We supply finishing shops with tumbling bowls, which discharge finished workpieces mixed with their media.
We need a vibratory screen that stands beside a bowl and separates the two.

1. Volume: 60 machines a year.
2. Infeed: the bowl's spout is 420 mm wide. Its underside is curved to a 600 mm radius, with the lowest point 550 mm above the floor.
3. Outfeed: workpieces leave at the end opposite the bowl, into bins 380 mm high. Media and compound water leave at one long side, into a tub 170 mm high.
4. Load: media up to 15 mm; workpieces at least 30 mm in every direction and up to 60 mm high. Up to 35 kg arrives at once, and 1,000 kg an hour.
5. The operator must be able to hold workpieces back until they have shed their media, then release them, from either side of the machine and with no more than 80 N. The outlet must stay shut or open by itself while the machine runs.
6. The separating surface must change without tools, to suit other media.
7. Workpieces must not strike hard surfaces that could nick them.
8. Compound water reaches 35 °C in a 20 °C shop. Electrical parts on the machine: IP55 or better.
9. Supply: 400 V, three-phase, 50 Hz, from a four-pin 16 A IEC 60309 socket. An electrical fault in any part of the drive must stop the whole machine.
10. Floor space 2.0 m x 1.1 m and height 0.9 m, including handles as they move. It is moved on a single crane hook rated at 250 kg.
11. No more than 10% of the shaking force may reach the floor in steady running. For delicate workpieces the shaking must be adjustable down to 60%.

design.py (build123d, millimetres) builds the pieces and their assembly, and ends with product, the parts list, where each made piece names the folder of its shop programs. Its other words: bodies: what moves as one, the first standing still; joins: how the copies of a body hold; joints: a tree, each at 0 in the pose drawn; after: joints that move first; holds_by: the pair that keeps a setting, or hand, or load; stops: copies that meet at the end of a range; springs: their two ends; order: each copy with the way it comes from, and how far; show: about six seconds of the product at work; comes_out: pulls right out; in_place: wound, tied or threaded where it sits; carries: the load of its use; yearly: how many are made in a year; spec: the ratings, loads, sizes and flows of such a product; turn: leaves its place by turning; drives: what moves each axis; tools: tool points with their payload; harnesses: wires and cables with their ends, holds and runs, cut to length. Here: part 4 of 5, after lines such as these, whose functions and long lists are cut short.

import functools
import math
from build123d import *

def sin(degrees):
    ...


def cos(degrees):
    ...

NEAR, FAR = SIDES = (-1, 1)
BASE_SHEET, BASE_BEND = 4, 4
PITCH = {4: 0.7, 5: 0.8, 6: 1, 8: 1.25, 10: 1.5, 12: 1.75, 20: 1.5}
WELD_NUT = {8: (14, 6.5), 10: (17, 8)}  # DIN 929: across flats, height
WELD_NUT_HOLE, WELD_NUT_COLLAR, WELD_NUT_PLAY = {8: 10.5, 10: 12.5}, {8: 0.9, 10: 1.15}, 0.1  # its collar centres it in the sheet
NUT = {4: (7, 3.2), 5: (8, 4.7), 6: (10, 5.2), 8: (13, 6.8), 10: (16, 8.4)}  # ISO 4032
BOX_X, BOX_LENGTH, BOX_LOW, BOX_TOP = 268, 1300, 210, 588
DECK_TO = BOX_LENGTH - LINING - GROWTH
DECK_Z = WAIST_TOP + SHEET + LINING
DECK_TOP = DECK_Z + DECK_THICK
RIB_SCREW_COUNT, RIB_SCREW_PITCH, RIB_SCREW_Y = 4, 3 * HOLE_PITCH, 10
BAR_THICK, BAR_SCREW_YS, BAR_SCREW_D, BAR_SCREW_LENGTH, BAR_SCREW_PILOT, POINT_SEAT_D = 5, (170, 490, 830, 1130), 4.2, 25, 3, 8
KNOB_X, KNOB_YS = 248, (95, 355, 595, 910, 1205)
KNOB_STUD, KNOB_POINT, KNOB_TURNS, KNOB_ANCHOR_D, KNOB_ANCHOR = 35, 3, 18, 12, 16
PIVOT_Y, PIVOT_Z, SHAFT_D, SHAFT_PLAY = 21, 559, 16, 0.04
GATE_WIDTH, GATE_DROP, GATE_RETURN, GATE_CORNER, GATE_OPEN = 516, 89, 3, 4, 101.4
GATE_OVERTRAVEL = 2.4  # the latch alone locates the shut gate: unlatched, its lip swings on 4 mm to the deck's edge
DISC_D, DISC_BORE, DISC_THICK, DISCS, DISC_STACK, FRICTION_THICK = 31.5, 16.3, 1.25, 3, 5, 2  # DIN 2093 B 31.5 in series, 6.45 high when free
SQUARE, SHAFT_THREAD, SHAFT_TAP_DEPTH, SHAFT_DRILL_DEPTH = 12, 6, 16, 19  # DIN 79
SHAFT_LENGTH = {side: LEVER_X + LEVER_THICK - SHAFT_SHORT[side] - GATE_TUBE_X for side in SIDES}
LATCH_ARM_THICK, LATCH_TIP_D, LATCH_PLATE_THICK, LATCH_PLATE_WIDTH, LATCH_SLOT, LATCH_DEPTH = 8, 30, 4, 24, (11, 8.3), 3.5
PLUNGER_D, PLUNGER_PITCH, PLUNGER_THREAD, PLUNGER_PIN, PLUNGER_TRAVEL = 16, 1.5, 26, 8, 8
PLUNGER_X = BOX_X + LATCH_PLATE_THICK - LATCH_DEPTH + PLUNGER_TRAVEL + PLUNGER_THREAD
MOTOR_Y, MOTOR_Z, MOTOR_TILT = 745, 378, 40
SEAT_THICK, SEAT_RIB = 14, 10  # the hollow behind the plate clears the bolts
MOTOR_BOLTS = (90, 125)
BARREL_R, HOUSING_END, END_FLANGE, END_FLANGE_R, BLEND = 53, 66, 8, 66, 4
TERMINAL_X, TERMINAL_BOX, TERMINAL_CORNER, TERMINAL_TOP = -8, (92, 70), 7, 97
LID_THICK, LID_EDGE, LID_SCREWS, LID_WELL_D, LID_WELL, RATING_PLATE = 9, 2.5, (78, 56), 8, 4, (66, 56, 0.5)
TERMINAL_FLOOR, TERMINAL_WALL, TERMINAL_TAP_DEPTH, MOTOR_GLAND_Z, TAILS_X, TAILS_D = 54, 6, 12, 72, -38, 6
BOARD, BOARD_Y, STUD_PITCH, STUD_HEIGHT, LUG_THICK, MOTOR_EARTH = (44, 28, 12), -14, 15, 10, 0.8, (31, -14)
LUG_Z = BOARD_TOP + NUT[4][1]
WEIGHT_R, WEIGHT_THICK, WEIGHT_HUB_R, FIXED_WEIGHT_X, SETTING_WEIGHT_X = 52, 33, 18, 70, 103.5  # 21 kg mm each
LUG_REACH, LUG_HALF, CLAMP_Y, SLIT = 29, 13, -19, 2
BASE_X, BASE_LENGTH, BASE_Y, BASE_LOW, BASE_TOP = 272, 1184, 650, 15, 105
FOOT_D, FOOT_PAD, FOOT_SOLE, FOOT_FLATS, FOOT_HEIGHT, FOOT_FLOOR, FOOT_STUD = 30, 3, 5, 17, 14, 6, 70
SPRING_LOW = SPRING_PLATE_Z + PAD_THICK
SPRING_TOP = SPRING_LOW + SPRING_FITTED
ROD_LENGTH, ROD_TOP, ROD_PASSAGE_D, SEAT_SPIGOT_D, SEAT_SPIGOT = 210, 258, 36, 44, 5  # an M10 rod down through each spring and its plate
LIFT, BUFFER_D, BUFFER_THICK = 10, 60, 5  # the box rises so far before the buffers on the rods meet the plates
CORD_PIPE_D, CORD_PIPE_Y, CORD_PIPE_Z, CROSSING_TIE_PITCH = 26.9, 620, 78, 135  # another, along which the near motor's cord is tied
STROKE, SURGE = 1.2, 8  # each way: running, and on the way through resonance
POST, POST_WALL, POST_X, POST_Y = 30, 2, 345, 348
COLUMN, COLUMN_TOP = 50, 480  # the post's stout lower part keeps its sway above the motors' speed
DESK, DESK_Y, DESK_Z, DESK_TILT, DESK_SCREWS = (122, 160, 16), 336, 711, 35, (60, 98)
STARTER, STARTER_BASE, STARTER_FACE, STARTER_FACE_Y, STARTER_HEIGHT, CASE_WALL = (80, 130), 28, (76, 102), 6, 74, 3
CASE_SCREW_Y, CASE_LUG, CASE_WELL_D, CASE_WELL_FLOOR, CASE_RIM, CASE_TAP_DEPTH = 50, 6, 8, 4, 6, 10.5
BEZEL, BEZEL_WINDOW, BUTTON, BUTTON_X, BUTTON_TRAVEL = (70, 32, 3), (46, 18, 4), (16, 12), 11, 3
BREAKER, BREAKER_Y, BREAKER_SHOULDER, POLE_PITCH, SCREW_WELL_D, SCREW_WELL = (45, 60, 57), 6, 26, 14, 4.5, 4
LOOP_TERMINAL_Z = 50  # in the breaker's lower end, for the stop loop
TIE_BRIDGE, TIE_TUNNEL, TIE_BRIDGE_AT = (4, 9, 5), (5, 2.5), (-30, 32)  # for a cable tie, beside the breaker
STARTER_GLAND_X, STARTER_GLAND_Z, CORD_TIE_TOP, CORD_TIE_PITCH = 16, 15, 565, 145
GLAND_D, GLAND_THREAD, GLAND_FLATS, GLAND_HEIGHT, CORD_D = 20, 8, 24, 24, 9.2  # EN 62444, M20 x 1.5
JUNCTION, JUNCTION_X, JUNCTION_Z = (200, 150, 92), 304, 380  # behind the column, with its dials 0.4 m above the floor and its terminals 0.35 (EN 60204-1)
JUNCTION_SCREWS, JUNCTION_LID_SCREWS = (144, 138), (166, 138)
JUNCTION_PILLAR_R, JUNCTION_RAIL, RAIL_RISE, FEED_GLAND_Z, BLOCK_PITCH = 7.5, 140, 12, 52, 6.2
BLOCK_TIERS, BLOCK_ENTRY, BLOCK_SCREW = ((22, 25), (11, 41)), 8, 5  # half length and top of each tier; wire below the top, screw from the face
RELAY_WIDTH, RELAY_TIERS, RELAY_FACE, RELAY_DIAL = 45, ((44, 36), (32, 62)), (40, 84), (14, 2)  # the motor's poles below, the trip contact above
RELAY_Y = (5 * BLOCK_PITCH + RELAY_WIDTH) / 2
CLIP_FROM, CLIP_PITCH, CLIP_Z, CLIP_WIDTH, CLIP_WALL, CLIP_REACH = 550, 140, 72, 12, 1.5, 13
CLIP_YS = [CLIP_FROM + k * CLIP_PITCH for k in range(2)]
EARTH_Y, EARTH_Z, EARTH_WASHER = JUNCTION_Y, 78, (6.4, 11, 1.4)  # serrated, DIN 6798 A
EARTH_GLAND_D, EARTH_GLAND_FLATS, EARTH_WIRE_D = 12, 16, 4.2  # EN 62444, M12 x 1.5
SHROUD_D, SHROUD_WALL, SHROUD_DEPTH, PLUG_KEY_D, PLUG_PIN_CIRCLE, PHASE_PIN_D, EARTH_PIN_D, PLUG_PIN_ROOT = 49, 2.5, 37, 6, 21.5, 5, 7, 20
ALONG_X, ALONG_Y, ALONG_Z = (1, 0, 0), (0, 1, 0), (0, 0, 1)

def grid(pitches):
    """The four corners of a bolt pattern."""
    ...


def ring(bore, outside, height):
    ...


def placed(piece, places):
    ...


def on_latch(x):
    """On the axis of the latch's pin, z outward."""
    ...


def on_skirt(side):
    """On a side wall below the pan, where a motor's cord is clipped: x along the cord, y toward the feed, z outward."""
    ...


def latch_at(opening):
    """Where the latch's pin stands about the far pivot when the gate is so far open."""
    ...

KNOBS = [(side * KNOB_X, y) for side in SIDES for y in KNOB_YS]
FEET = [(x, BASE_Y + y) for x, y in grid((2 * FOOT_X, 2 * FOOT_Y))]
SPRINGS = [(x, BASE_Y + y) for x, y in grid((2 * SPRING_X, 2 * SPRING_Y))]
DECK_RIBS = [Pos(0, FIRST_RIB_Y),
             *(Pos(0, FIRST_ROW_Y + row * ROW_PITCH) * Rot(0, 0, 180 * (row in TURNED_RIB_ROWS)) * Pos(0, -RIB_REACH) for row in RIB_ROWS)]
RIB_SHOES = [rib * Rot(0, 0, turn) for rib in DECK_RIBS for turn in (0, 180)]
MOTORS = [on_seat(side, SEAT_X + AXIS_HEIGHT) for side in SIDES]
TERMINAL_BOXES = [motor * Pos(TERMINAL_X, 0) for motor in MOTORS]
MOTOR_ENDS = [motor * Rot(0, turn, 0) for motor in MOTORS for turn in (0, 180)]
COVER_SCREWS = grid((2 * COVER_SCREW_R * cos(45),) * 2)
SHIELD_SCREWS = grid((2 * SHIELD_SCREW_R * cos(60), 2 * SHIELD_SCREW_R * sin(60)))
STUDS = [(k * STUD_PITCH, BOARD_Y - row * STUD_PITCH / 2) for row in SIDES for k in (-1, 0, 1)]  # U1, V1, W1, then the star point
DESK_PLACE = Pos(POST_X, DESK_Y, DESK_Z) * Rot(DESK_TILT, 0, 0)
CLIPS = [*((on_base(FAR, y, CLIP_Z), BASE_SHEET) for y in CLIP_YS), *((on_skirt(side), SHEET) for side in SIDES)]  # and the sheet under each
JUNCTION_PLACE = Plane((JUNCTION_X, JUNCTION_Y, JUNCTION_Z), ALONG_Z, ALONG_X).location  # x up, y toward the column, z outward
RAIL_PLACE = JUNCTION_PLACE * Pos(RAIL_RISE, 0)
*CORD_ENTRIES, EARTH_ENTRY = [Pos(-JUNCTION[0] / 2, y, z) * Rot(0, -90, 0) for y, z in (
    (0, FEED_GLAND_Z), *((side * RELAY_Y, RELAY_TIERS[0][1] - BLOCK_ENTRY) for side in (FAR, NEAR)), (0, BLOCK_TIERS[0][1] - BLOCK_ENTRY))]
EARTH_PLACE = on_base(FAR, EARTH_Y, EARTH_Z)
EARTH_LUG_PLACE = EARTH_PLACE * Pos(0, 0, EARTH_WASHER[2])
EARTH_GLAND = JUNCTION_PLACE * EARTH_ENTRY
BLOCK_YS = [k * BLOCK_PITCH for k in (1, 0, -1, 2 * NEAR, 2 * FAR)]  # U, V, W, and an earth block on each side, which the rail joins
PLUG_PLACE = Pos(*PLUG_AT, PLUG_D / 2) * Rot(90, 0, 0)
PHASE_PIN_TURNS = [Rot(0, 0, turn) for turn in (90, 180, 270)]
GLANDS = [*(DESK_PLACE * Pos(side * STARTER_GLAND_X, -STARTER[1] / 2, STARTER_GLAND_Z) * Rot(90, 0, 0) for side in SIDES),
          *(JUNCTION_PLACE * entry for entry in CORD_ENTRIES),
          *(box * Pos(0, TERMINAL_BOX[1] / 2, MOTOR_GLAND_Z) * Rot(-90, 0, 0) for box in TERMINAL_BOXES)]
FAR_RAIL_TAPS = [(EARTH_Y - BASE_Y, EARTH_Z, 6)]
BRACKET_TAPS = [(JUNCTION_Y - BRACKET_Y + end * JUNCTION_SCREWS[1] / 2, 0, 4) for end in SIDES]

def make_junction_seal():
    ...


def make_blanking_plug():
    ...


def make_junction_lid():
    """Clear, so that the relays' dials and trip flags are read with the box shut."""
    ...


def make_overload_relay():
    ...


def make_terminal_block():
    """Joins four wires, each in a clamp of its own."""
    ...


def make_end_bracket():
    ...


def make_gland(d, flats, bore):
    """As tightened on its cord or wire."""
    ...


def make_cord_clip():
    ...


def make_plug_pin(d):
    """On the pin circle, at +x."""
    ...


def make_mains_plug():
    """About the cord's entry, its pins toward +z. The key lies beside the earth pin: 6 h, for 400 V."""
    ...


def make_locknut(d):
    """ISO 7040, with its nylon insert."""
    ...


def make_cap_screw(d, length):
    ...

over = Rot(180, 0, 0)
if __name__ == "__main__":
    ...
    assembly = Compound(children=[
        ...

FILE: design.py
        *placed(make_terminal_block(), [RAIL_PLACE * Pos(0, y) for y in BLOCK_YS[3:]]),  # Earth block
        *placed(make_end_bracket(), [RAIL_PLACE * Pos(0, side * (RELAY_Y + (RELAY_WIDTH + BLOCK_PITCH) / 2)) for side in SIDES]),  # End bracket
        *placed(make_overload_relay(), [RAIL_PLACE * Pos(0, side * RELAY_Y) for side in SIDES]),  # Overload relay
        JUNCTION_PLACE * Pos(0, 0, JUNCTION[2]) * make_junction_seal(),  # Junction seal-1
        JUNCTION_PLACE * Pos(0, 0, JUNCTION[2]) * make_junction_lid(),  # Junction lid-1
        *placed(make_cap_screw(4, 8), [JUNCTION_PLACE * Pos(x, y, CASE_WELL_FLOOR) for x, y in grid(JUNCTION_SCREWS)]),  # Junction screw
        *placed(make_cap_screw(4, 12), [JUNCTION_PLACE * Pos(x, y, JUNCTION[2] + CASE_WALL) for x, y in grid(JUNCTION_LID_SCREWS)]),  # Junction lid screw
        *placed(make_gland(GLAND_D, GLAND_FLATS, CORD_D), GLANDS),  # Gland
        *placed(make_blanking_plug(), [DESK_PLACE * Pos(side * STARTER_GLAND_X, STARTER[1] / 2, STARTER_GLAND_Z) * Rot(-90, 0, 0) for side in SIDES]),  # Blanking plug
        *placed(make_cord_clip(), [place for place, _ in CLIPS]),  # Cord clip
        *placed(make_cap_screw(5, 16), [place * Pos(0, CLIP_REACH, 2 * CLIP_WALL) for place, _ in CLIPS]),  # Clip bolt
        *placed(make_locknut(5), [place * Pos(0, CLIP_REACH, -sheet) * over for place, sheet in CLIPS]),  # Clip nut
        EARTH_GLAND * make_gland(EARTH_GLAND_D, EARTH_GLAND_FLATS, EARTH_WIRE_D),  # Earth gland-1
        EARTH_PLACE * ring(*EARTH_WASHER),  # Earth washer-1
        EARTH_LUG_PLACE * Pos(0, 0, LUG_THICK) * make_cap_screw(6, 16),  # Earth screw-1
        EARTH_PLACE * Pos(0, 0, -BASE_SHEET) * over * make_locknut(6),  # Earth nut-1
        PLUG_PLACE * make_mains_plug(),  # Mains plug-1
        *placed(make_plug_pin(PHASE_PIN_D), [PLUG_PLACE * turn for turn in PHASE_PIN_TURNS]),  # Phase pin
        PLUG_PLACE * make_plug_pin(EARTH_PIN_D),  # Earth pin-1
    ])


def copies(name, last, first=1):
    return [f"{name}-{k}" for k in range(first, last + 1)]


def one_each(*names):
    return [f"{name}-1" for name in names]


def spot(place, *local):
    """Where a point of a placed piece lies in the machine."""
    return [round(v, 3) for v in Plane(place).from_local_coords(local or (0, 0, 0))]


def way(place, *local):
    """Where a direction of a placed piece points in the machine: its z, unless another is given."""
    return [round(v, 6) for v in Plane(place).from_local_coords(local or ALONG_Z) - place.position]


def thread(d, start, end, male=False, pitch=None):
    return {"male": male, "d": d, "pitch": pitch or PITCH[d], "from": list(start), "to": list(end)}


def shaft_thread(side):
    return thread(SHAFT_THREAD, (0, 0, SHAFT_LENGTH[side]), (0, 0, SHAFT_LENGTH[side] - SHAFT_TAP_DEPTH))


def made(material, finish, *names, **more):
    return {name: {"folder": name.lower().replace(" ", "_"), "material": material, "finish": finish, **more} for name in names}


def bought(what, material, finish, **more):
    return {"bought": what, "material": material, "finish": finish, **more}


def put(names, way_in=None, travel=60):
    return {"put": names, "from": list(way_in), "travel": travel} if way_in else {"put": names}


def welds(one, others):
    return [[one, other, "weld"] for other in others]


def pairs(ones, others, join="weld"):
    return [[one, other, join] for one, other in zip(ones, others)]


STEEL, STAINLESS, POLYETHYLENE, ACETAL = "mild steel S235", "stainless steel 304", "UHMW-PE", "acetal (POM)"
SHEET_ALUMINIUM, CAST_ALUMINIUM, LAMINATE, RUBBER = "aluminium 5052-H32", "aluminium A356", "phenolic laminate", "rubber NBR"
SPRING_RUBBER = "rubber PU"
SHAFT_STEEL = "stainless steel 420"  # bar as sold, quenched and tempered to a yield of 500 N/mm2
WHITE, RED, BLUE = "#e9e9ec paint", "#c8100e plastic", "#0c74e0 paint"
MOTOR = "unbalance vibration motor 400 V 170 W 1460 rpm, 2 kN, IP55"
KNOB = "star knob 55, M10x35 stud with cone point and nylon locking patch"
FOOT = "levelling foot, fixed base M10 x 70, base 30 with rubber pad, 150 kg"
MOTOR_STARTER = "manual motor starter switch 3-pole 400 V 0.63 to 1 A, circuit breaker with undervoltage release and terminals for a stop loop, in an IP55 case"
JUNCTION_BOX = "junction box IP65, 200 x 150 x 95, with clear lid and 35 mm rail"
PLUNGER = "index plunger M16x1.5, pin 8, travel 8, with rest position"
PLUG = "mains plug IEC 60309, 3P+E, 400 V 16 A, IP44"
WALLS = {NEAR: "Near wall-1", FAR: "Far wall-1"}
SIDE_NAMES = {NEAR: "near", FAR: "far"}
NUMBER = {NEAR: 1, FAR: 2}
ABOVE, BELOW, FRONT, REAR = (0, 0, 1), (0, 0, -1), (0, -1, 0), (0, 1, 0)


def of_side(side, counts):
    """The copies on one side, from the number of each piece that a side has."""
    return [copy for name, count in counts.items() for copy in copies(name, count * NUMBER[side], count * (NUMBER[side] - 1) + 1)]


def the(side, name):
    return f"{name}-{NUMBER[side]}"


MOTOR_CASE = {"Motor housing": 1, "Motor stator": 1, "Motor winding": 1, "Motor shield": 2, "Bearing outer ring": 2, "Bearing balls": 2, "Bearing seal": 4,
              "Cover seal": 2, "Weight cover": 2, "Cover screw": 8, "Shield screw": 8,
              "Motor terminals": 1, "Terminal stud": 6, "Terminal nut": 6, "Star bridge": 1, "Motor earth screw": 1, "Lid seal": 1}
MOTOR_LID = {"Terminal lid": 1, "Lid screw": 4, "Rating plate": 1}
MOTOR_ROTOR = {"Motor rotor": 1, "Rotor core": 1, "Rotor cage": 1, "Bearing inner ring": 2,
               "Weight key": 2, "Fixed weight": 2, "Fixed weight screw": 2, "Weight circlip": 2}
MOTOR_SETTING = {"Setting weight": 2, "Setting weight screw": 2}
ON_WALL = {"Rim tube": 1, "Rim cap": 2, "Doubler": 1, "Seat pad": 1, "Long seat rib": 1, "Short seat rib": 1, "Motor seat": 1, "Pivot boss": 1, "Weld nut M8": 2, "Bush": 1,
           "Knob gusset": 2 * len(KNOB_YS), "Side strip": 1, "Pressure bar": 1, "Clamp cushion": len(KNOB_YS), "Bar spacer": len(BAR_SCREW_YS),
           "Strip screw": len(BAR_SCREW_YS), "Washer M12": 4, "Lock washer": 4, "Motor bolt": 4}
ON_GATE = {"Gate hub": 1, "Gate pin": 1, "Lever": 1, "Lever washer": 1, "Lever screw": 1}
SHAFTS = {NEAR: "Gate shaft-1", FAR: "Latch shaft-1"}
UNDER_LEVER = {NEAR: ["Brake ring-2", "Friction washer-1", *copies("Disc spring", DISCS)], FAR: ["Latch arm-1"]}
RIBS, SHOES, SCREWS_OF_RIBS = copies("Deck rib", len(DECK_RIBS)), copies("Rib shoe", len(RIB_SHOES)), copies("Rib screw", len(DECK_RIBS) * RIB_SCREW_COUNT)
LININGS = one_each("Trough lining", "Outlet lining", "Chute lining", "Tray lining")
WELD_NUTS = copies("Weld nut M10", len(FEET) + len(KNOBS) + 2 * len(SPRINGS), len(FEET) + 1)
KNOB_NUTS, BEAM_NUTS, BUFFER_NUTS = WELD_NUTS[:len(KNOBS)], WELD_NUTS[len(KNOBS):-len(SPRINGS)], WELD_NUTS[-len(SPRINGS):]
KNOB_NUTS_OF = {NEAR: KNOB_NUTS[:len(KNOB_YS)], FAR: KNOB_NUTS[len(KNOB_YS):]}
ON_BEAMS = [copies(name, len(SPRINGS)) for name in ("Tie rod", "Spring seat", "Wide washer", "Rod nut")]
BUFFERS, BUFFER_PLATES, JAM_NUTS = copies("Buffer", len(SPRINGS)), copies("Buffer plate", len(SPRINGS)), copies("Rod nut", 2 * len(SPRINGS), len(SPRINGS) + 1)

SKIRT_CLIP = {side: len(CLIP_YS) + NUMBER[side] for side in SIDES}
CLIP_PARTS = ("Cord clip", "Clip bolt", "Clip nut")
BLOCKS = [*copies("Terminal block", 3), *copies("Earth block", 2)]
TIER = {NEAR: 0, FAR: 1}  # of the terminal blocks' clamps, for each motor
EARTH_BLOCK = {side: BLOCKS.index(the(side, "Earth block")) for side in SIDES}
ON_RAIL = [*BLOCKS, *copies("Overload relay", 2), *copies("End bracket", 2)]
THROW = [0, -sin(MOTOR_TILT), cos(MOTOR_TILT)]
THROW_END = round(LIFT / cos(MOTOR_TILT), 2)
RPM, FORCE, MOTOR_AMPS = 1460, 2000, 0.41
IN_GLAND = (GLAND_HEIGHT + GLAND_THREAD) / 2 + 2  # from a gland's middle to the end of the jacket
MAINS, SWITCHED, LOOP = ("L1", "L2", "L3", "PE"), ("U", "V", "W", "PE"), ("LOOP OUT", "LOOP BACK")
CORE_COLOURS = ("brown", "black", "grey", "green-yellow", "red", "white")
LOOP_AMPS = 0.02
OTHER_AMPS = {"PE": 0, **dict.fromkeys(LOOP, LOOP_AMPS)}


def on_wall(side, *names):
    return of_side(side, {name: ON_WALL[name] for name in names})


def wall_joins(side):
    wall, ribs = WALLS[side], on_wall(side, "Seat pad", "Long seat rib", "Short seat rib")
    return [*welds(wall, [*one_each("Pan", "Front plate", "Rear plate", "Cross tube", f"{SIDE_NAMES[side].capitalize()} tray side"),
                          *copies("Spring beam", 2), *copies("Pan rib", 2), "Deck bar-1", "Deflector-1",
                          *KNOB_NUTS_OF[side], *on_wall(side, "Weld nut M8", "Knob gusset", "Rim tube", "Doubler", "Pivot boss"), *ribs]),
            *welds(the(side, "Rim tube"), of_side(side, {"Rim cap": 2})),
            *(join for plate in ("Doubler", "Motor seat") for join in welds(the(side, plate), [*ribs, "Cross tube-1"])),
            [the(side, "Bush"), the(side, "Pivot boss"), "press"], *welds(the(side, "Gate hub"), one_each("Gate", "Gate tube")),
            [the(side, "Gate pin"), SHAFTS[side], "press"], [the(side, "Gate pin"), the(side, "Gate hub"), "press"],
            *([cushion, the(side, "Pressure bar"), "glue"] for cushion in on_wall(side, "Clamp cushion"))]


def wall_steps(side):
    out = (side, 0, 0)
    return {"group": f"{SIDE_NAMES[side]} wall", "steps": [
        put([WALLS[side]]), put(KNOB_NUTS_OF[side] + on_wall(side, "Weld nut M8", "Knob gusset"), BELOW, 30),
        *(put(on_wall(side, name), out) for name in ("Pivot boss", "Rim tube", "Rim cap", "Doubler", "Seat pad", "Long seat rib", "Short seat rib")),
        *([put(["Latch plate-1"], out)] if side == FAR else [])]}


def rib_steps(k):
    return {"group": f"rib {k}", "steps": [put([RIBS[k - 1]]), *(put([SHOES[j]], way(RIB_SHOES[j], *ALONG_X)) for j in (2 * k - 2, 2 * k - 1))]}


def strip_steps(side):
    name = f"{SIDE_NAMES[side]} strip"
    return [{"group": f"{name} bar", "steps": [put([the(side, "Pressure bar")]), put(on_wall(side, "Clamp cushion"), BELOW)]},
            {"group": name, "steps": [put([the(side, "Side strip")]), put([f"@{name} bar"], ABOVE), *(put(on_wall(side, piece), ABOVE) for piece in ("Bar spacer", "Strip screw"))]},
            {"put": ["@" + name], "path": [[-side * 100, 0, 0], [0, 0, 17], [0, 30, 0], [0, 0, 250]]}]


def lever_steps(side):
    return [put([copy], (side, 0, 0)) for copy in (*UNDER_LEVER[side], *(the(side, name) for name in ("Lever", "Lever washer", "Lever screw")))]


def motor_steps(side):
    return [put(of_side(side, counts), (side, 0, 0), 200) for counts in (MOTOR_CASE | MOTOR_ROTOR | MOTOR_SETTING, {"Washer M12": 4}, {"Lock washer": 4}, {"Motor bolt": 4})]


def clip_steps(*numbers):
    return [put([f"{name}-{k}"], way(CLIPS[k - 1][0], 0, 0, face)) for k in numbers for name, face in zip(CLIP_PARTS, (1, 1, -1))]


def gland_steps(*numbers):
    return [put([f"Gland-{k}"], way(GLANDS[k - 1]), 30) for k in numbers]


def shaking(half_turns=16):
    moves = []
    for k in range(1, half_turns + 1):
        left = min(k, half_turns + 1 - k)
        moves.append({"move": {"near rotor": 180 * k, "far rotor": 180 * k, "throw": (-1) ** k * max(SURGE + 2 - 2 * left, STROKE),
                               "gate": min(max(left - 2, 0) * 22.5, 90), "latch": PLUNGER_TRAVEL * (2 <= left <= 6)}, "seconds": 0.3, "steady": True})
    return moves


def starter_terminals(name, end):
    """The breaker's three poles and the earth terminal, at their upper or lower end."""
    y = BREAKER_Y + end * BREAKER[1] / 2
    return {label: {"on": copy, "by": "ferrule", "at": spot(DESK_PLACE, x, y, STARTER_GLAND_Z), "out": way(DESK_PLACE, 0, end, 0),
                    "row": list(ALONG_X), "pitch": POLE_PITCH}
            for label, copy, x in ((name, "Breaker-1", 0), (f"{name} earth", "Earth terminal-1", 2 * POLE_PITCH))}


def block_clamp(k, face, tier):
    """One of the four clamps of the k-th terminal in the junction box."""
    half, top = BLOCK_TIERS[tier]
    return {"on": BLOCKS[k], "by": "ferrule", "at": spot(RAIL_PLACE, face * half, BLOCK_YS[k], top - BLOCK_ENTRY), "out": way(RAIL_PLACE, face, 0, 0)}


def relay_clamp(side, face, tier, pole=0):
    """A clamp of the overload relay of one motor."""
    half, top = RELAY_TIERS[tier]
    return {"on": the(side, "Overload relay"), "by": "ferrule", "out": way(RAIL_PLACE, face, 0, 0),
            "at": spot(RAIL_PLACE, face * half, pole * POLE_PITCH + side * RELAY_Y, top - BLOCK_ENTRY)}


def motor_lugs(side):
    """Ring lugs under the nuts of U1, V1 and W1, and under the housing's earth screw."""
    motor, holders = TERMINAL_BOXES[side > 0], [*of_side(side, {"Terminal stud": 6})[:3], the(side, "Motor earth screw")]
    return {f"lug {net}": {"on": copy, "by": "ring M4", "at": spot(motor, *at, LUG_Z), "out": way(motor, *REAR), "row": way(motor)}
            for net, copy, at in zip(SWITCHED, holders, [*STUDS[:3], MOTOR_EARTH])}


def gripped(gland, place):
    return {"by": gland, "at": spot(place, 0, 0, (GLAND_HEIGHT - GLAND_THREAD) / 2), "along": way(place)}


def gland_hold(k):
    return gripped(f"Gland-{k}", GLANDS[k - 1])


def stripped(k):
    """Where a cord's jacket ends, just inside its gland."""
    return {"by": "strip", "at": spot(GLANDS[k - 1], 0, 0, -GLAND_THREAD - 2), "along": way(GLANDS[k - 1], *BELOW)}


def cord(start, end, nets, amps, kind="4x1 rubber cable H07RN-F"):
    return {"kind": kind, "d": CORD_D, "from": start, "to": end,
            "cores": [[net, str(pin), str(pin), colour, OTHER_AMPS.get(net, amps)] for pin, (net, colour) in enumerate(zip(nets, CORE_COLOURS), 1)]}


def cores(start, ends, nets, amps):
    return [[net, f"{start}.{k}", pin, f"1 mm2 {colour} 600 V", OTHER_AMPS.get(net, amps)] for k, (pin, net, colour) in enumerate(zip(ends, nets, CORE_COLOURS), 1)]


def starter_pins(name):
    return [f"{name}.1", f"{name}.2", f"{name}.3", f"{name} earth.1"]


def pins(ends):
    return [f"{end}.1" for end in ends]


def fan_out(start, ends, lengths):
    """A run for each core of a stripped cord."""
    return [[start, length, end] for end, length in zip(ends, lengths)]


CROSSING_TIES = {f"tie {k}": {"tie": "Cord pipe-1", "at": [(2 - k) * CROSSING_TIE_PITCH, CORD_PIPE_Y, CORD_PIPE_Z + (CORD_PIPE_D + CORD_D) / 2], "along": [NEAR, 0, 0]} for k in (1, 2, 3)}
RAIL_CLIPS = {f"clip {k}": {"by": f"Cord clip-{k}", "at": [BASE_X + CLIP_WALL + CORD_D / 2, y, CLIP_Z], "along": list(REAR)} for k, y in enumerate(CLIP_YS, 1)}


def post_harness():
    """The supply cord up the post and the feed cord down it, tied together. The earth cores have the most slack."""
    level, face = STARTER_GLAND_Z, POST_Y - COLUMN / 2 - CORD_D
    tie_zs = [CORD_TIE_TOP - k * CORD_TIE_PITCH for k in range(3)]
    clamps = {**{f"block {net}": block_clamp(k, -1, 1) for k, net in enumerate(SWITCHED)}, **{f"{SIDE_NAMES[side]} trip": relay_clamp(side, -1, 1) for side in SIDES}}
    loop = {"on": "Breaker-1", "by": "ferrule", "at": spot(DESK_PLACE, 0, BREAKER_Y - BREAKER[0] / 2, LOOP_TERMINAL_Z), "out": way(DESK_PLACE, *FRONT),
            "row": list(ALONG_X), "pitch": BLOCK_PITCH}
    drip_loops = {side: [185, [POST_X + side * STARTER_GLAND_X, 244, 645], [POST_X + side * STARTER_GLAND_X, 275, 612]] for side in SIDES}
    on_floor = [[x, y, CORD_D] for x, y in ((455, 440), (470, 950), (470, 1440), (410, 1510), (350, 1440), (392, 950))]
    return {"name": "Post cords", "after": "Mains plug-1",
            "ends": {"plug": {"on": "Mains plug-1", "by": "mould", "at": spot(PLUG_PLACE), "out": list(REAR)},
                     "supply cores": stripped(1), "feed cores": stripped(2), "box cores": stripped(3),
                     **starter_terminals("line", 1), **starter_terminals("load", -1), "loop": loop, **clamps},
            "holds": {**{f"gland {k}": gland_hold(k) for k in (1, 2, 3)},
                      "case tie": {"tie": "Starter base-1", "at": spot(DESK_PLACE, *TIE_BRIDGE_AT, CASE_WALL + TIE_BRIDGE[2] + 3.5), "along": way(DESK_PLACE, *REAR)},
                      "tie 1": {"tie": "Post-1", "at": [POST_X, POST_Y - POST / 2 - CORD_D, tie_zs[0]], "along": list(BELOW)},
                      **{f"tie {k}": {"tie": "Post column-1", "at": [POST_X, face, z], "along": list(BELOW)} for k, z in enumerate(tie_zs[1:], 2)}},
            "runs": [["supply cores", IN_GLAND, "gland 1", *drip_loops[NEAR], "tie 1"], ["feed cores", IN_GLAND, "gland 2", *drip_loops[FAR], "tie 1"],
                     ["tie 1", CORD_TIE_PITCH + 1, "tie 2", CORD_TIE_PITCH, "tie 3", 2340, [395, 305, 70], *on_floor, "plug"],
                     ["tie 3", 335, [385, 335, 180], [375, 420, 165], "gland 3", IN_GLAND, "box cores"],
                     ["supply cores", 100, "case tie", 57, spot(DESK_PLACE, -16, 56, level), "line"],
                     ["case tie", 112, spot(DESK_PLACE, -28, 56, level), spot(DESK_PLACE, 16, 59, level - 6), "line earth"],
                     ["feed cores", 34, "load"], ["feed cores", 57, "loop"], ["feed cores", 64, spot(DESK_PLACE, 23, -42, level + 22), "load earth"],
                     *fan_out("box cores", clamps, (95, 95, 95, 105, 80, 80))],
            "cables": [cord("plug", "supply cores", MAINS, 2 * MOTOR_AMPS), cord("feed cores", "box cores", SWITCHED + LOOP, 2 * MOTOR_AMPS, "6x1 PUR cable")],
            "wires": [*cores("supply cores", starter_pins("line"), MAINS, 2 * MOTOR_AMPS),
                      *cores("feed cores", [*starter_pins("load"), "loop.1", "loop.2"], SWITCHED + LOOP, 2 * MOTOR_AMPS),
                      *cores("box cores", pins(clamps), SWITCHED + LOOP, 2 * MOTOR_AMPS)]}


def link(name, start, end, length, net, colour, amps):
    """A single wire inside the junction box."""
    return {"name": name, "after": "Mains plug-1", "ends": {"from": start, "to": end}, "runs": [["from", length, "to"]],
            "wires": [[net, "from.1", "to.1", f"1 mm2 {colour} 600 V", amps]]}


def relay_links(side, lengths):
    """From the terminals to one motor's relay, in three turns that lie one inside the other."""
    return [link(f"{SIDE_NAMES[side].capitalize()} relay {net}", block_clamp(k, 1, TIER[side]), relay_clamp(side, 1, 0, k - 1), length, net, colour, MOTOR_AMPS)
            for k, (net, colour, length) in enumerate(zip(SWITCHED, CORE_COLOURS, lengths))]


def motor_harness(side, glands, to_clamps, to_clip, holds):
    """A cord from a motor's relay to the motor. It crosses to the shaking box in a slack loop, and is clipped there."""
    lugs = motor_lugs(side)
    clamps = {**{f"relay {net}": relay_clamp(side, -1, 0, k - 1) for k, net in enumerate(SWITCHED[:3])}, "block PE": block_clamp(EARTH_BLOCK[side], -1, TIER[side])}
    clip = {"by": f"Cord clip-{SKIRT_CLIP[side]}", "at": spot(on_skirt(side), 0, 0, CLIP_WALL + CORD_D / 2), "along": list(ABOVE)}
    return {"name": f"{SIDE_NAMES[side].capitalize()} motor cord", "after": "Mains plug-1",
            "ends": {**clamps, "box cores": stripped(glands[0]), "motor cores": stripped(glands[-1]) | {"body": "box"}, **lugs},
            "holds": {"clip": clip, **holds, **{f"gland {k}": gland_hold(k) for k in glands}},
            "runs": [*fan_out("box cores", clamps, to_clamps),
                     ["box cores", IN_GLAND, f"gland {glands[0]}", *to_clip, "clip", 235, [side * 390, 818, 294], f"gland {glands[-1]}", IN_GLAND, "motor cores"],
                     *fan_out("motor cores", lugs, (28, 21, 28, 54))],
            "cables": [cord("box cores", "motor cores", SWITCHED, MOTOR_AMPS)],
            "wires": cores("box cores", pins(clamps), SWITCHED, MOTOR_AMPS) + cores("motor cores", pins(lugs), SWITCHED, MOTOR_AMPS)}


def earth_harness():
    """Bonds the base. The wire lies in the open, so it has 4 mm2 (EN 60204-1)."""
    return {"name": "Base earth", "after": "Mains plug-1",
            "ends": {"block": block_clamp(EARTH_BLOCK[FAR], -1, 0),
                     "stud": {"on": "Earth screw-1", "by": "ring M6", "at": spot(EARTH_LUG_PLACE), "out": list(ABOVE), "row": list(ALONG_X)}},
            "holds": {"gland": gripped("Earth gland-1", EARTH_GLAND)},
            "runs": [["block", 98, "gland", 195, "stud"]],
            "wires": [["PE", "block.1", "stud.1", "4 mm2 green-yellow"]]}


product = {
    "name": "Vibratory media separating screen",
    "yearly": 60,
    "pieces": {
        **made(STEEL, WHITE, "Near rail", "End rail", "Spring plate", "Pan", "Near wall", "Far wall", "Front plate", "Rear plate", "Outlet cheek",
               "Deflector", "Spring beam", "Pan rib", "Cross tube", "Deck bar", "Rim tube", "Rim cap", "Doubler", "Seat pad", "Long seat rib", "Short seat rib", "Tray floor",
               "Near tray side", "Far tray side", "Tray gusset", "Knob gusset", "Pivot boss", "Bridge foot", "Bridge web", "Gate", "Gate hub", "Gate tube", "Latch plate",
               "Base tie", "Cord pipe", "Post", "Post column", "Column cap", "Post arm", "Post foot", "Desk"),
        **made(CAST_ALUMINIUM, WHITE, "Lever"),
        **made(STEEL, WHITE, "Far rail", threads=[thread(d, (BASE_X, y, z), (BASE_X - BASE_SHEET, y, z)) for y, z, d in FAR_RAIL_TAPS]),
        **made(STEEL, WHITE, "Junction bracket", threads=[thread(d, (0, y, z), (-BASE_SHEET, y, z)) for y, z, d in BRACKET_TAPS]),
        **made(STEEL, WHITE, "Latch arm", threads=[thread(PLUNGER_D, (*latch_at(0), LATCH_ARM_THICK), (*latch_at(0), 0), pitch=PLUNGER_PITCH)]),
        **made(STEEL, WHITE, "Motor seat", threads=[thread(12, (x, y, 0), (x, y, -SEAT_THICK)) for x, y in grid(MOTOR_BOLTS)]),
        **made("spring steel", "black paint", "Spring"),
        **made(ACETAL, "white plastic", "Spring seat", "Lower seat"),
        **made(RUBBER, "black rubber", "Buffer"),
        **made(SPRING_RUBBER, "#e2dcc8 rubber", "Clamp cushion"),
        **made(STEEL, WHITE, "Buffer plate"),
        **made(SHEET_ALUMINIUM, "#1c2144 paint", "Nameplate"),
        **made("cast polyurethane", RED, "Trough lining", "Chute lining", "Outlet lining", "Tray lining", "Gate lining"),
        **made(POLYETHYLENE, "#ececf0 plastic", "Deck", "Side strip"),
        **made(STAINLESS, "stainless steel", "Pressure bar", "Deck rib", "Rib shoe", "Friction washer"),
        **made(LAMINATE, "#7a4a28 plastic", "Brake ring"),
        **made(SHAFT_STEEL, "stainless steel", "Gate shaft", threads=[shaft_thread(NEAR)]),
        **made(SHAFT_STEEL, "stainless steel", "Latch shaft", threads=[shaft_thread(FAR)]),

        **{f"Weld nut M{d}": bought(f"hexagon weld nut DIN 929 M{d}", STEEL, WHITE, threads=[thread(d, (0, 0, -WELD_NUT_COLLAR[d]), (0, 0, height))])
           for d, (_, height) in WELD_NUT.items()},
        "Foot pad": bought(FOOT, RUBBER, "black rubber"),
        "Foot base": bought(FOOT, "PA6", "black plastic"),
        "Foot stud": bought(FOOT, "zinc steel", "zinc steel", threads=[thread(10, (0, 0, FOOT_HEIGHT), (0, 0, FOOT_HEIGHT + FOOT_STUD), True)]),
        "Foot nut": {"bought": "ISO4032 M10"},
        "Strip screw": {"bought": "TAPPING 4.2x25", "finish": "stainless steel"},
        "Bar spacer": bought("round spacer, plain, bore 4.3, outside 6, 8 long", STAINLESS, "stainless steel"),
        "Rib screw": {"bought": "TAPPING 3.5x10", "finish": "stainless steel"},
        "Star knob": bought(KNOB, "PA6-GF30", "black plastic"),
        "Knob stud": bought(KNOB, "zinc steel", "zinc steel", threads=[thread(10, (0, 0, 0), (0, 0, KNOB_POINT - KNOB_STUD), True)]),
        "Washer M8": {"bought": "ISO7089 M8"},
        "Lock washer M8": bought("spring lock washer M8, DIN 127 B, 8.1 x 14.8 x 2", "zinc steel", "zinc steel"),
        "Bridge bolt": {"bought": "ISO4017 M8x20"},
        "Wide washer": bought("wide washer M10, ISO 7093, 10.5 x 30 x 2.5", "zinc steel", "zinc steel"),
        "Tie rod": {"bought": "ROD M10x210", "finish": "zinc steel"},
        "Rod nut": {"bought": "ISO7040 M10"},
        "Bush": bought("plain sleeve bush 16 x 18 x 10, plastic", "filled pa6 with solid lubricant", "dark grey plastic", grams=0.8),
        "Gate pin": bought("slotted spring pin ISO 8752 5 x 26, heavy duty", "stainless spring steel 301", "stainless steel"),
        "Disc spring": bought("disc spring DIN 2093 B 31.5 x 16.3 x 1.25, 2.15 high when free, pressed to 1490 N", "spring steel 51CrV4", "phosphated, dark grey", grams=5.6),
        "Latch body": bought(PLUNGER, "zinc steel", "zinc steel", grams=35, threads=[thread(PLUNGER_D, (0, 0, -1), (0, 0, -PLUNGER_THREAD), True, PLUNGER_PITCH)]),
        "Latch pin": bought(PLUNGER, "steel pin, blackened, with a pa6 knob", "black plastic", grams=35),
        "Latch nut": {"bought": "ISO4035 M16x1.5"},
        "Lever washer": bought("heavy washer DIN 7349 M6, 6.4 x 17 x 3", STAINLESS, "stainless steel"),
        "Lever screw": {"bought": "ISO7380 M6x16", "finish": "blackened steel"},

        "Motor housing": bought(MOTOR, "aluminium A380", BLUE, threads=[
            thread(GLAND_D, (TERMINAL_X, TERMINAL_BOX[1] / 2, MOTOR_GLAND_Z), (TERMINAL_X, TERMINAL_BOX[1] / 2 - TERMINAL_WALL, MOTOR_GLAND_Z)),
            *(thread(4, (TERMINAL_X + x, y, z), (TERMINAL_X + x, y, z - TERMINAL_TAP_DEPTH))
              for z, holes in ((TERMINAL_TOP, grid(LID_SCREWS)), (LUG_Z, [MOTOR_EARTH])) for x, y in holes),
            *(thread(d, (end * HOUSING_END, y, z), (end * (HOUSING_END - END_FLANGE), y, z))
              for end in SIDES for d, screws in ((5, COVER_SCREWS), (4, SHIELD_SCREWS)) for y, z in screws)]),
        "Motor stator": bought(MOTOR, "electrical steel M400-50A", "dark grey steel"),
        "Motor winding": bought(MOTOR, "copper winding", "copper", grams=620),
        "Motor shield": bought(MOTOR, "ductile iron", "cast iron"),
        "Bearing outer ring": bought(MOTOR, "bearing steel 100Cr6", "steel"),
        "Bearing inner ring": bought(MOTOR, "bearing steel 100Cr6", "steel"),
        "Bearing balls": bought(MOTOR, "bearing steel 100Cr6", "steel"),
        "Bearing seal": bought(MOTOR, RUBBER, "black rubber"),
        "Motor rotor": bought(MOTOR, "steel C45", "steel"),
        "Rotor core": bought(MOTOR, "electrical steel M400-50A", "dark grey steel"),
        "Rotor cage": bought(MOTOR, "aluminium 1350", "aluminium"),
        "Weight key": bought(MOTOR, "steel C45", "steel"),
        **{name: bought(MOTOR, STEEL, "zinc steel", threads=[thread(8, (x + WEIGHT_THICK / 2, CLAMP_Y, -SLIT / 2), (x + WEIGHT_THICK / 2, CLAMP_Y, -LUG_HALF))])
           for name, x in (("Fixed weight", FIXED_WEIGHT_X), ("Setting weight", SETTING_WEIGHT_X))},
        **{name: bought(MOTOR, "steel", "zinc steel", threads=[thread(d, (0, 0, 0), (0, 0, -length), True)])
           for name, d, length in (("Fixed weight screw", 8, 25), ("Setting weight screw", 8, 25), ("Cover screw", 5, 20),
                                   ("Shield screw", 4, 10), ("Lid screw", 4, 10), ("Motor earth screw", 4, 10))},
        "Weight circlip": bought(MOTOR, "spring steel", "blackened steel"),
        "Cover seal": bought(MOTOR, RUBBER, "black rubber"),
        "Weight cover": bought(MOTOR, "aluminium A380", BLUE),
        "Motor terminals": bought(MOTOR, "bakelite", "black plastic"),
        "Terminal stud": bought(MOTOR, "brass C360", "brass", threads=[thread(4, (0, 0, NUT[4][1]), (0, 0, STUD_HEIGHT), True)]),
        "Terminal nut": bought(MOTOR, "brass C360", "brass", threads=[thread(4, (0, 0, 0), (0, 0, NUT[4][1]))]),
        "Star bridge": bought(MOTOR, "brass C260", "brass"),
        "Lid seal": bought(MOTOR, RUBBER, "black rubber"),
        "Terminal lid": bought(MOTOR, "aluminium A380", BLUE),
        "Rating plate": bought(MOTOR, SHEET_ALUMINIUM, "aluminium"),
        "Washer M12": {"bought": "ISO7089 M12"},
        "Lock washer": bought("spring lock washer M12, DIN 127 B, 12.2 x 21.1 x 2.5", "zinc steel", "zinc steel", grams=4),
        "Motor bolt": {"bought": "ISO4017 M12x45"},

        "Post bolt": {"bought": "ISO4017 M8x25"},
        "Post nut": {"bought": "ISO4032 M8"},
        "Starter base": bought(MOTOR_STARTER, "PC V0", "black plastic", threads=[
            *(thread(4, (x, y, 0), (x, y, CASE_TAP_DEPTH)) for x, y in grid(DESK_SCREWS)),
            *(thread(4, (0, end * CASE_SCREW_Y, STARTER_BASE), (0, end * CASE_SCREW_Y, STARTER_BASE - CASE_LUG)) for end in SIDES),
            *(thread(GLAND_D, (side * STARTER_GLAND_X, end * STARTER[1] / 2, STARTER_GLAND_Z), (side * STARTER_GLAND_X, end * (STARTER[1] / 2 - CASE_WALL), STARTER_GLAND_Z))
              for side in SIDES for end in SIDES)]),
        "Starter seal": bought(MOTOR_STARTER, "rubber EPDM", "black rubber"),
        "Starter rail": bought(MOTOR_STARTER, "galvanised steel DX51D", "zinc steel"),
        "Case screw": bought(MOTOR_STARTER, STAINLESS, "stainless steel", threads=[thread(4, (0, 0, 0), (0, 0, -10), True)]),
        "Breaker": bought(MOTOR_STARTER, "PA6-GF30 V0", "dark grey plastic", grams=260),
        "Earth terminal": bought(MOTOR_STARTER, "PA6 V0", "#9cb820 plastic"),
        "Starter cover": bought(MOTOR_STARTER, "PC V0", "#d4d4d2 plastic"),
        "Starter bezel": bought(MOTOR_STARTER, "PC V0", "black plastic"),
        "Button membrane": bought(MOTOR_STARTER, "silicone", "#d8d8dc rubber"),
        "Stop button": bought(MOTOR_STARTER, "PC V0", "#b02020 plastic"),
        "Start button": bought(MOTOR_STARTER, "PC V0", "black plastic"),
        "Starter screw": {"bought": "ISO4762 M4x12", "finish": "zinc steel"},
        "Junction box": bought(JUNCTION_BOX, "PC V0", "light grey plastic", threads=[
            *(thread(4, (x, y, JUNCTION[2]), (x, y, JUNCTION[2] - CASE_TAP_DEPTH)) for x, y in grid(JUNCTION_LID_SCREWS)),
            thread(EARTH_GLAND_D, spot(EARTH_ENTRY), spot(EARTH_ENTRY, 0, 0, -CASE_WALL), pitch=PITCH[GLAND_D]),
            *(thread(GLAND_D, spot(entry), spot(entry, 0, 0, -CASE_WALL)) for entry in CORD_ENTRIES)]),
        "Junction rail": bought(JUNCTION_BOX, "galvanised steel DX51D", "zinc steel"),
        "Terminal block": bought("rail terminal 4 mm2 32 A 800 V, four clamps", "PA6 V0", "grey plastic"),
        "Earth block": bought("earth rail terminal 4 mm2, four clamps", "PA6 V0", "#9cb820 plastic"),
        "End bracket": bought("end stop for rail terminals, 35 mm rail", "PA6 V0", "grey plastic"),
        "Overload relay": bought("thermal overload relay 3-pole 690 V 0.4 to 0.63 A, phase-failure sensitive, NC trip contact, trip flag, automatic reset, for 35 mm rail",
                                 "PA6-GF30 V0", "dark grey plastic", grams=190),
        "Junction seal": bought(JUNCTION_BOX, "rubber EPDM", "black rubber"),
        "Junction lid": bought(JUNCTION_BOX, "PC V0", "clear"),
        "Junction lid screw": bought(JUNCTION_BOX, STAINLESS, "stainless steel", threads=[thread(4, (0, 0, 0), (0, 0, -12), True)]),
        "Junction screw": {"bought": "ISO4762 M4x8", "finish": "zinc steel"},
        "Gland": bought("cable gland M20 x 1.5, nylon, IP68", "PA6", "#3c3e48 plastic", threads=[thread(GLAND_D, (0, 0, 0), (0, 0, -GLAND_THREAD), True)]),
        "Blanking plug": bought("blanking plug M20 x 1.5, nylon", "PA6", "#b4b4bc plastic", threads=[thread(GLAND_D, (0, 0, 0), (0, 0, -GLAND_THREAD), True)]),
        "Cord clip": bought("nylon P-clip for 9 mm cable, M5", "PA6", "black plastic"),
        "Clip bolt": {"bought": "ISO4762 M5x16", "finish": "zinc steel"},
        "Clip nut": {"bought": "ISO7040 M5"},
        "Earth gland": bought("cable gland M12 x 1.5, nylon, IP68", "PA6", "#3c3e48 plastic", threads=[thread(EARTH_GLAND_D, (0, 0, 0), (0, 0, -GLAND_THREAD), True, PITCH[GLAND_D])]),
        "Earth washer": bought("serrated lock washer M6, DIN 6798 A", "spring steel", "zinc steel"),
        "Earth screw": {"bought": "ISO4762 M6x16", "finish": "zinc steel"},
        "Earth nut": {"bought": "ISO7040 M6"},
        "Mains plug": bought(PLUG, "PA6 V0", "#c02020 plastic", grams=110),
        "Phase pin": bought(PLUG, "brass C360", "brass"),
        "Earth pin": bought(PLUG, "brass C360", "brass"),
    },
    "bodies": {
        "base": ["Near rail-1"],
        "box": [*WALLS.values(), *LININGS, *KNOB_NUTS, *copies("Spring beam", 2), *BEAM_NUTS, *copies("Outlet cheek", 2), *RIBS, *SHOES, *SCREWS_OF_RIBS,
                *one_each("Pan", "Front plate", "Rear plate", "Deck bar", "Latch plate", "Deflector", "Cross tube", "Tray floor", "Near tray side", "Far tray side",
                          "Deck", "Bridge foot", "Bridge web"),
                *copies("Washer M8", 4), *copies("Lock washer M8", 4), *copies("Bridge bolt", 4), *copies("Gland", 7, 6),
                *(f"{name}-{k}" for name in CLIP_PARTS for k in SKIRT_CLIP.values()),
                *copies("Pan rib", 2), *copies("Tray gusset", 2), *(copy for layer in ON_BEAMS for copy in layer), *BUFFERS, *BUFFER_PLATES, *BUFFER_NUTS, *JAM_NUTS,
                *(copy for side in SIDES for copy in of_side(side, ON_WALL | MOTOR_CASE | MOTOR_LID))],
        "gate": [*one_each("Gate", "Gate lining", "Gate tube", "Brake ring", "Latch body", "Latch nut"),
                 *(copy for side in SIDES for copy in (SHAFTS[side], *UNDER_LEVER[side], *of_side(side, ON_GATE)))],
        "latch": ["Latch pin-1"],
        **{f"{SIDE_NAMES[side]} rotor": of_side(side, MOTOR_ROTOR) for side in SIDES},
        **{f"weight {k}": [f"Setting weight-{k}", f"Setting weight screw-{k}"] for k in range(1, len(MOTOR_ENDS) + 1)},
        **{f"knob {k}": [f"Star knob-{k}", f"Knob stud-{k}"] for k in range(1, len(KNOBS) + 1)},
        "stop button": ["Stop button-1"],
        "start button": ["Start button-1"],
    },
    # MIG welds throughout, TIG on the stainless ribs. The threads of the weld nuts are plugged for lining and painting.
    "joins": [
        *welds("Near rail-1", copies("End rail", 2) + copies("Spring plate", 2)), *welds("Far rail-1", copies("End rail", 2) + copies("Spring plate", 4, 3)),
        *welds("Near rail-1", one_each("Base tie", "Cord pipe")), *welds("Far rail-1", one_each("Base tie", "Cord pipe")),
        *pairs(copies("Spring plate", 4), copies("End rail", 2) * 2), *pairs(BEAM_NUTS, copies("Spring beam", 2) * 2),
        *pairs(copies("Weld nut M10", 4), copies("End rail", 2) * 2), ["Nameplate-1", "Near rail-1", "glue"],
        *pairs(BUFFER_NUTS, BUFFER_PLATES), *pairs(BUFFERS, BUFFER_PLATES, "glue"), *wall_joins(NEAR), *wall_joins(FAR),
        *welds("Pan-1", one_each("Front plate", "Rear plate", "Deflector") + copies("Outlet cheek", 2) + copies("Spring beam", 2) + copies("Pan rib", 2)),
        *welds("Near wall-1", copies("Outlet cheek", 2)), ["Deck bar-1", "Front plate-1", "weld"], ["Latch plate-1", "Far wall-1", "weld"],
        ["Deflector-1", "Front plate-1", "weld"],
        *welds("Tray floor-1", one_each("Near tray side", "Far tray side")), *welds("Rear plate-1", one_each("Tray floor", "Near tray side", "Far tray side")),
        *welds("Tray floor-1", copies("Tray gusset", 2)), *welds("Rear plate-1", copies("Tray gusset", 2)),
        # Each lining is sprayed in place and bonds through its primer to all the steel under it
        *pairs(LININGS, one_each("Pan", "Pan", "Front plate", "Tray floor"), "glue"),
        *(["Trough lining-1", steel, "glue"] for steel in (*WALLS.values(), *one_each("Cross tube", "Deflector", "Deck bar"))),
        ["Gate lining-1", "Gate-1", "glue"], ["Gate tube-1", "Gate-1", "weld"], ["Bridge web-1", "Bridge foot-1", "weld"], *pairs(SHOES[::2], RIBS), *pairs(SHOES[1::2], RIBS),
        *welds("Post arm-1", one_each("Post foot", "Post column")), *welds("Column cap-1", one_each("Post column", "Post")), ["Desk-1", "Post-1", "weld"],
        *welds("Post column-1", copies("Junction bracket", 2)),
        *([copy, "Junction rail-1", "snap"] for copy in ON_RAIL),
        ["Deck-1", "Trough lining-1", "rests"],  # the knobs clamp it and its ribs there through the strips, which come out when they are backed off
    ],
    "joints": [
        # The rotors' 171 kg mm shake the 150 kg that the springs carry with 2.7 g at 24 Hz, five times the frequency at which it bounces.
        # They fall into step, so that their forces add along this line and cancel across it. The box has no guide: it floats on its springs
        # within the play of its four tie rods, 13 sideways and 10 upward, and surges 8 each way along this line as it runs up and down
        {"name": "throw", "type": "slide", "on": "base", "moves": "box", "at": [0, MOTOR_Y, MOTOR_Z], "axis": THROW, "range": [-SURGE, THROW_END]},
        *({"name": f"{SIDE_NAMES[side]} rotor", "type": "hinge", "on": "box", "moves": f"{SIDE_NAMES[side]} rotor", "at": spot(motor), "axis": way(motor, *ALONG_X)}
          for side, motor in zip(SIDES, MOTORS)),
        # Slackened, a setting weight turns all round; its ticks cover 0 to 120 degrees, which is 100 to 50% of the force.
        *({"name": f"weight {k}", "type": "hinge", "on": "near rotor" if k <= 2 else "far rotor", "moves": f"weight {k}", "at": spot(end, SETTING_WEIGHT_X + WEIGHT_THICK / 2, 0, 0),
           "axis": way(MOTORS[k > 2], *ALONG_X), "holds_by": [f"Setting weight-{k}", f"Motor rotor-{1 + (k > 2)}"]} for k, end in enumerate(MOTOR_ENDS, 1)),
        {"name": "gate", "type": "hinge", "on": "box", "moves": "gate", "at": [0, PIVOT_Y, PIVOT_Z], "axis": [-1, 0, 0], "range": [-GATE_OVERTRAVEL, GATE_OPEN],
         "after": {"latch": PLUNGER_TRAVEL}, "holds_by": ["Latch pin-1", "Latch plate-1"]},
        {"name": "latch", "type": "slide", "on": "gate", "moves": "latch", "at": spot(on_latch(PLUNGER_X)), "axis": [1, 0, 0], "range": [0, PLUNGER_TRAVEL]},
        *({"name": f"knob {k}", "type": "screw", "on": "box", "moves": f"knob {k}", "at": [x, y, BOX_TOP], "axis": [0, 0, 1], "pitch": PITCH[10], "range": [0, 360 * KNOB_TURNS], "comes_out": True}
          for k, (x, y) in enumerate(KNOBS, 1)),
        *({"name": name, "type": "slide", "on": "base", "moves": name, "at": spot(DESK_PLACE, side * BUTTON_X, STARTER_FACE_Y, STARTER_HEIGHT),
           "axis": way(DESK_PLACE, *BELOW), "range": [0, BUTTON_TRAVEL]} for side, name in zip(SIDES, ("stop button", "start button"))),
    ],
    "stops": [
        {"joint": "throw", "at": THROW_END, "between": ["Buffer-1", "Spring plate-1"]},
        {"joint": "gate", "at": -GATE_OVERTRAVEL, "between": ["Gate lining-1", "Deck-1"]},
        {"joint": "gate", "at": GATE_OPEN, "between": ["Gate-1", "Chute lining-1"]},
        *({"joint": f"knob {k}", "at": 0, "between": [f"Knob stud-{k}", f"Pressure bar-{1 + (x > 0)}"]} for k, (x, y) in enumerate(KNOBS, 1)),
    ],
    "springs": [{"copy": f"Spring-{k}", "from": ["base", [x, y, SPRING_LOW]], "to": ["box", [x, y, SPRING_TOP]]} for k, (x, y) in enumerate(SPRINGS, 1)],
    # Of the 170 W that a motor draws, about 120 reach its shaft. Lifting the weights at the start takes 0.64 N m.
    "drives": [
        *({"joint": f"{SIDE_NAMES[side]} rotor", "by": [the(side, "Motor housing"), the(side, "Motor rotor")], "rated": 0.8, "peak": 2.2, "speed": 6 * RPM, "brake": False}
          for side in SIDES),
    ],

    # One supply: 400 V three-phase and earth, 0.82 A, from a 16 A socket. Plug, supply cord, starter (the only control), feed cord, junction box,
    # and a cord to each motor (0.41 A, in star). The motors lie end for end, so the same phase order turns them against each other.
    # Each motor has its own overload relay in the junction box, set to 0.41 A. Their trip contacts lie in series with the starter's undervoltage release,
    # through two more cores of the feed cord, so that either trip, or a broken loop, stops both. The breaker clears short circuits.
    # A relay resets itself as it cools, so the box stays shut; the starter stays off until its button is pressed.
    # Earth reaches the box through the motors' feet on their bare seats.
    "harnesses": [post_harness(), earth_harness(), *relay_links(NEAR, (122, 96, 72)), *relay_links(FAR, (78, 102, 128)),
                  link("Trip link", relay_clamp(NEAR, 1, 1), relay_clamp(FAR, 1, 1), 110, "LOOP LINK", "red", LOOP_AMPS),
                  motor_harness(FAR, (4, 7), (57, 55, 57, 105), [295, [320, 440, 130], "clip 1", CLIP_PITCH, "clip 2", 270, [310, 810, 110]], RAIL_CLIPS),
                  motor_harness(NEAR, (5, 6), (57, 55, 57, 95),
                                [330, [290, 560, 160], "tie 1", CROSSING_TIE_PITCH, "tie 2", CROSSING_TIE_PITCH, "tie 3", 342, [-205, 665, 125], [-268, 798, 172]], CROSSING_TIES)],
    "tools": [{"on": "Deck-1", "at": [0, MOTOR_Y, DECK_TOP], "payload_kg": 40}],
    "carries": [{"on": ["Deck-1"], "newtons": 400}],
    "order": [
        put(["End rail-1"]), put(["Near rail-1"], REAR), put(["Far rail-1"], REAR), put(one_each("Base tie", "Cord pipe"), BELOW, 120), put(["End rail-2"], REAR),
        put(copies("Spring plate", 4), BELOW, 120), put(copies("Weld nut M10", 4), ABOVE, 120),
        *(put([f"Foot pad-{k}", f"Foot base-{k}", f"Foot stud-{k}"], BELOW, 100) for k in range(1, len(FEET) + 1)), put(copies("Foot nut", 4), ABOVE, 100),
        put(["Nameplate-1"], (NEAR, 0, 0)),
        put(copies("Lower seat", 4), ABOVE), put(copies("Spring", 4), ABOVE),
        wall_steps(NEAR), wall_steps(FAR),
        *({"group": f"beam {k}", "steps": [put([f"Spring beam-{k}"]), put(BEAM_NUTS[k - 1::2], ABOVE)]} for k in (1, 2)),
        {"group": "tray", "steps": [put(["Tray floor-1"]), put(["Near tray side-1"], (NEAR, 0, 0)), put(["Far tray side-1"], ALONG_X)]},
        {"group": "box", "steps": [
            put(["Pan-1"]), put(["@beam 1"], BELOW), put(["@beam 2"], BELOW), put(copies("Pan rib", 2), BELOW), put(["Deflector-1"], ABOVE),
            put(["@near wall"], (NEAR, 0, -1), 150), put(["Cross tube-1"], ALONG_X), put(["@far wall"], ALONG_X),
            *(put([the(side, "Motor seat")], (side, 0, 0)) for side in SIDES),
            put(copies("Outlet cheek", 2), (NEAR, 0, 0), 150), put(["Front plate-1"], (0, -1, -1), 150), put(["Deck bar-1"], ABOVE, 40), put(["Rear plate-1"], REAR),
            put(["@tray"], ABOVE, 150), put(copies("Tray gusset", 2), BELOW), *({"put": [lining], "in_place": "poured"} for lining in LININGS),
            *(put(layer, BELOW, ROD_LENGTH) for layer in ON_BEAMS)]},
        *({"group": f"buffer {k}", "steps": [put([plate]), put([nut], BELOW), put([buffer], ABOVE)]}
          for k, (plate, nut, buffer) in enumerate(zip(BUFFER_PLATES, BUFFER_NUTS, BUFFERS), 1)),
        put(["@box"], ABOVE, ROD_LENGTH), *(put([f"@buffer {k}"], BELOW, 40) for k in range(1, len(SPRINGS) + 1)), put(JAM_NUTS, BELOW, 30),
        {"group": "post", "steps": [put(["Post foot-1"]), put(["Post arm-1"], ALONG_X), *(put([copy], ABOVE) for copy in one_each("Post column", "Column cap", "Post", "Desk")),
                                    put(copies("Junction bracket", 2), REAR)]},
        put(["@post"], ALONG_X), put(copies("Washer M8", 8, 5), ALONG_X), put(copies("Post bolt", 4), ALONG_X),
        put(copies("Lock washer M8", 8, 5), (NEAR, 0, 0)), put(copies("Post nut", 4), (NEAR, 0, 0)),
        *(rib_steps(k) for k in range(1, len(RIBS) + 1)),
        {"group": "deck", "steps": [put(["Deck-1"]), *(put([f"@rib {k}"], BELOW) for k in range(1, len(RIBS) + 1)), put(SCREWS_OF_RIBS, BELOW)]},
        {"put": ["@deck"], "turn": {"at": [0, DECK_TO, DECK_Z], "axis": [-1, 0, 0], "angle": 1.6}, "path": [[0, -20, 1], [0, 0, 35], [0, -1400, 0]]},
        *(put([the(side, "Bush")], (side, 0, 0)) for side in SIDES),
        {"group": "gate", "steps": [put(["Gate tube-1"]), *(put([the(side, "Gate hub")], (side, 0, 0)) for side in SIDES), put(["Gate-1"], FRONT),
                                    put(["Gate lining-1"], BELOW, 100)]},  # sprayed on after welding; drawn as a sleeve that goes on over the lip
        put(["@gate"], FRONT, 200), put(["Brake ring-1"], FRONT, 200), *(put([SHAFTS[side]], (side, 0, 0), 80) for side in SIDES),
        *({"put": [the(side, "Gate pin")], "path": [[0, 0, -40], [-side * 100, 60, 0], [0, 0, 200]]} for side in SIDES),
        *lever_steps(NEAR), *lever_steps(FAR),
        {"group": "latch", "steps": [put(one_each("Latch body", "Latch pin")), put(["Latch nut-1"], (NEAR, 0, 0))]}, put(["@latch"], ALONG_X),
        *strip_steps(NEAR), *strip_steps(FAR),
        *(put([f"Star knob-{k}", f"Knob stud-{k}"], ABOVE, 40) for k in range(1, len(KNOBS) + 1)),
        {"group": "bridge", "steps": [put(["Bridge foot-1"]), put(["Bridge web-1"], ABOVE)]},
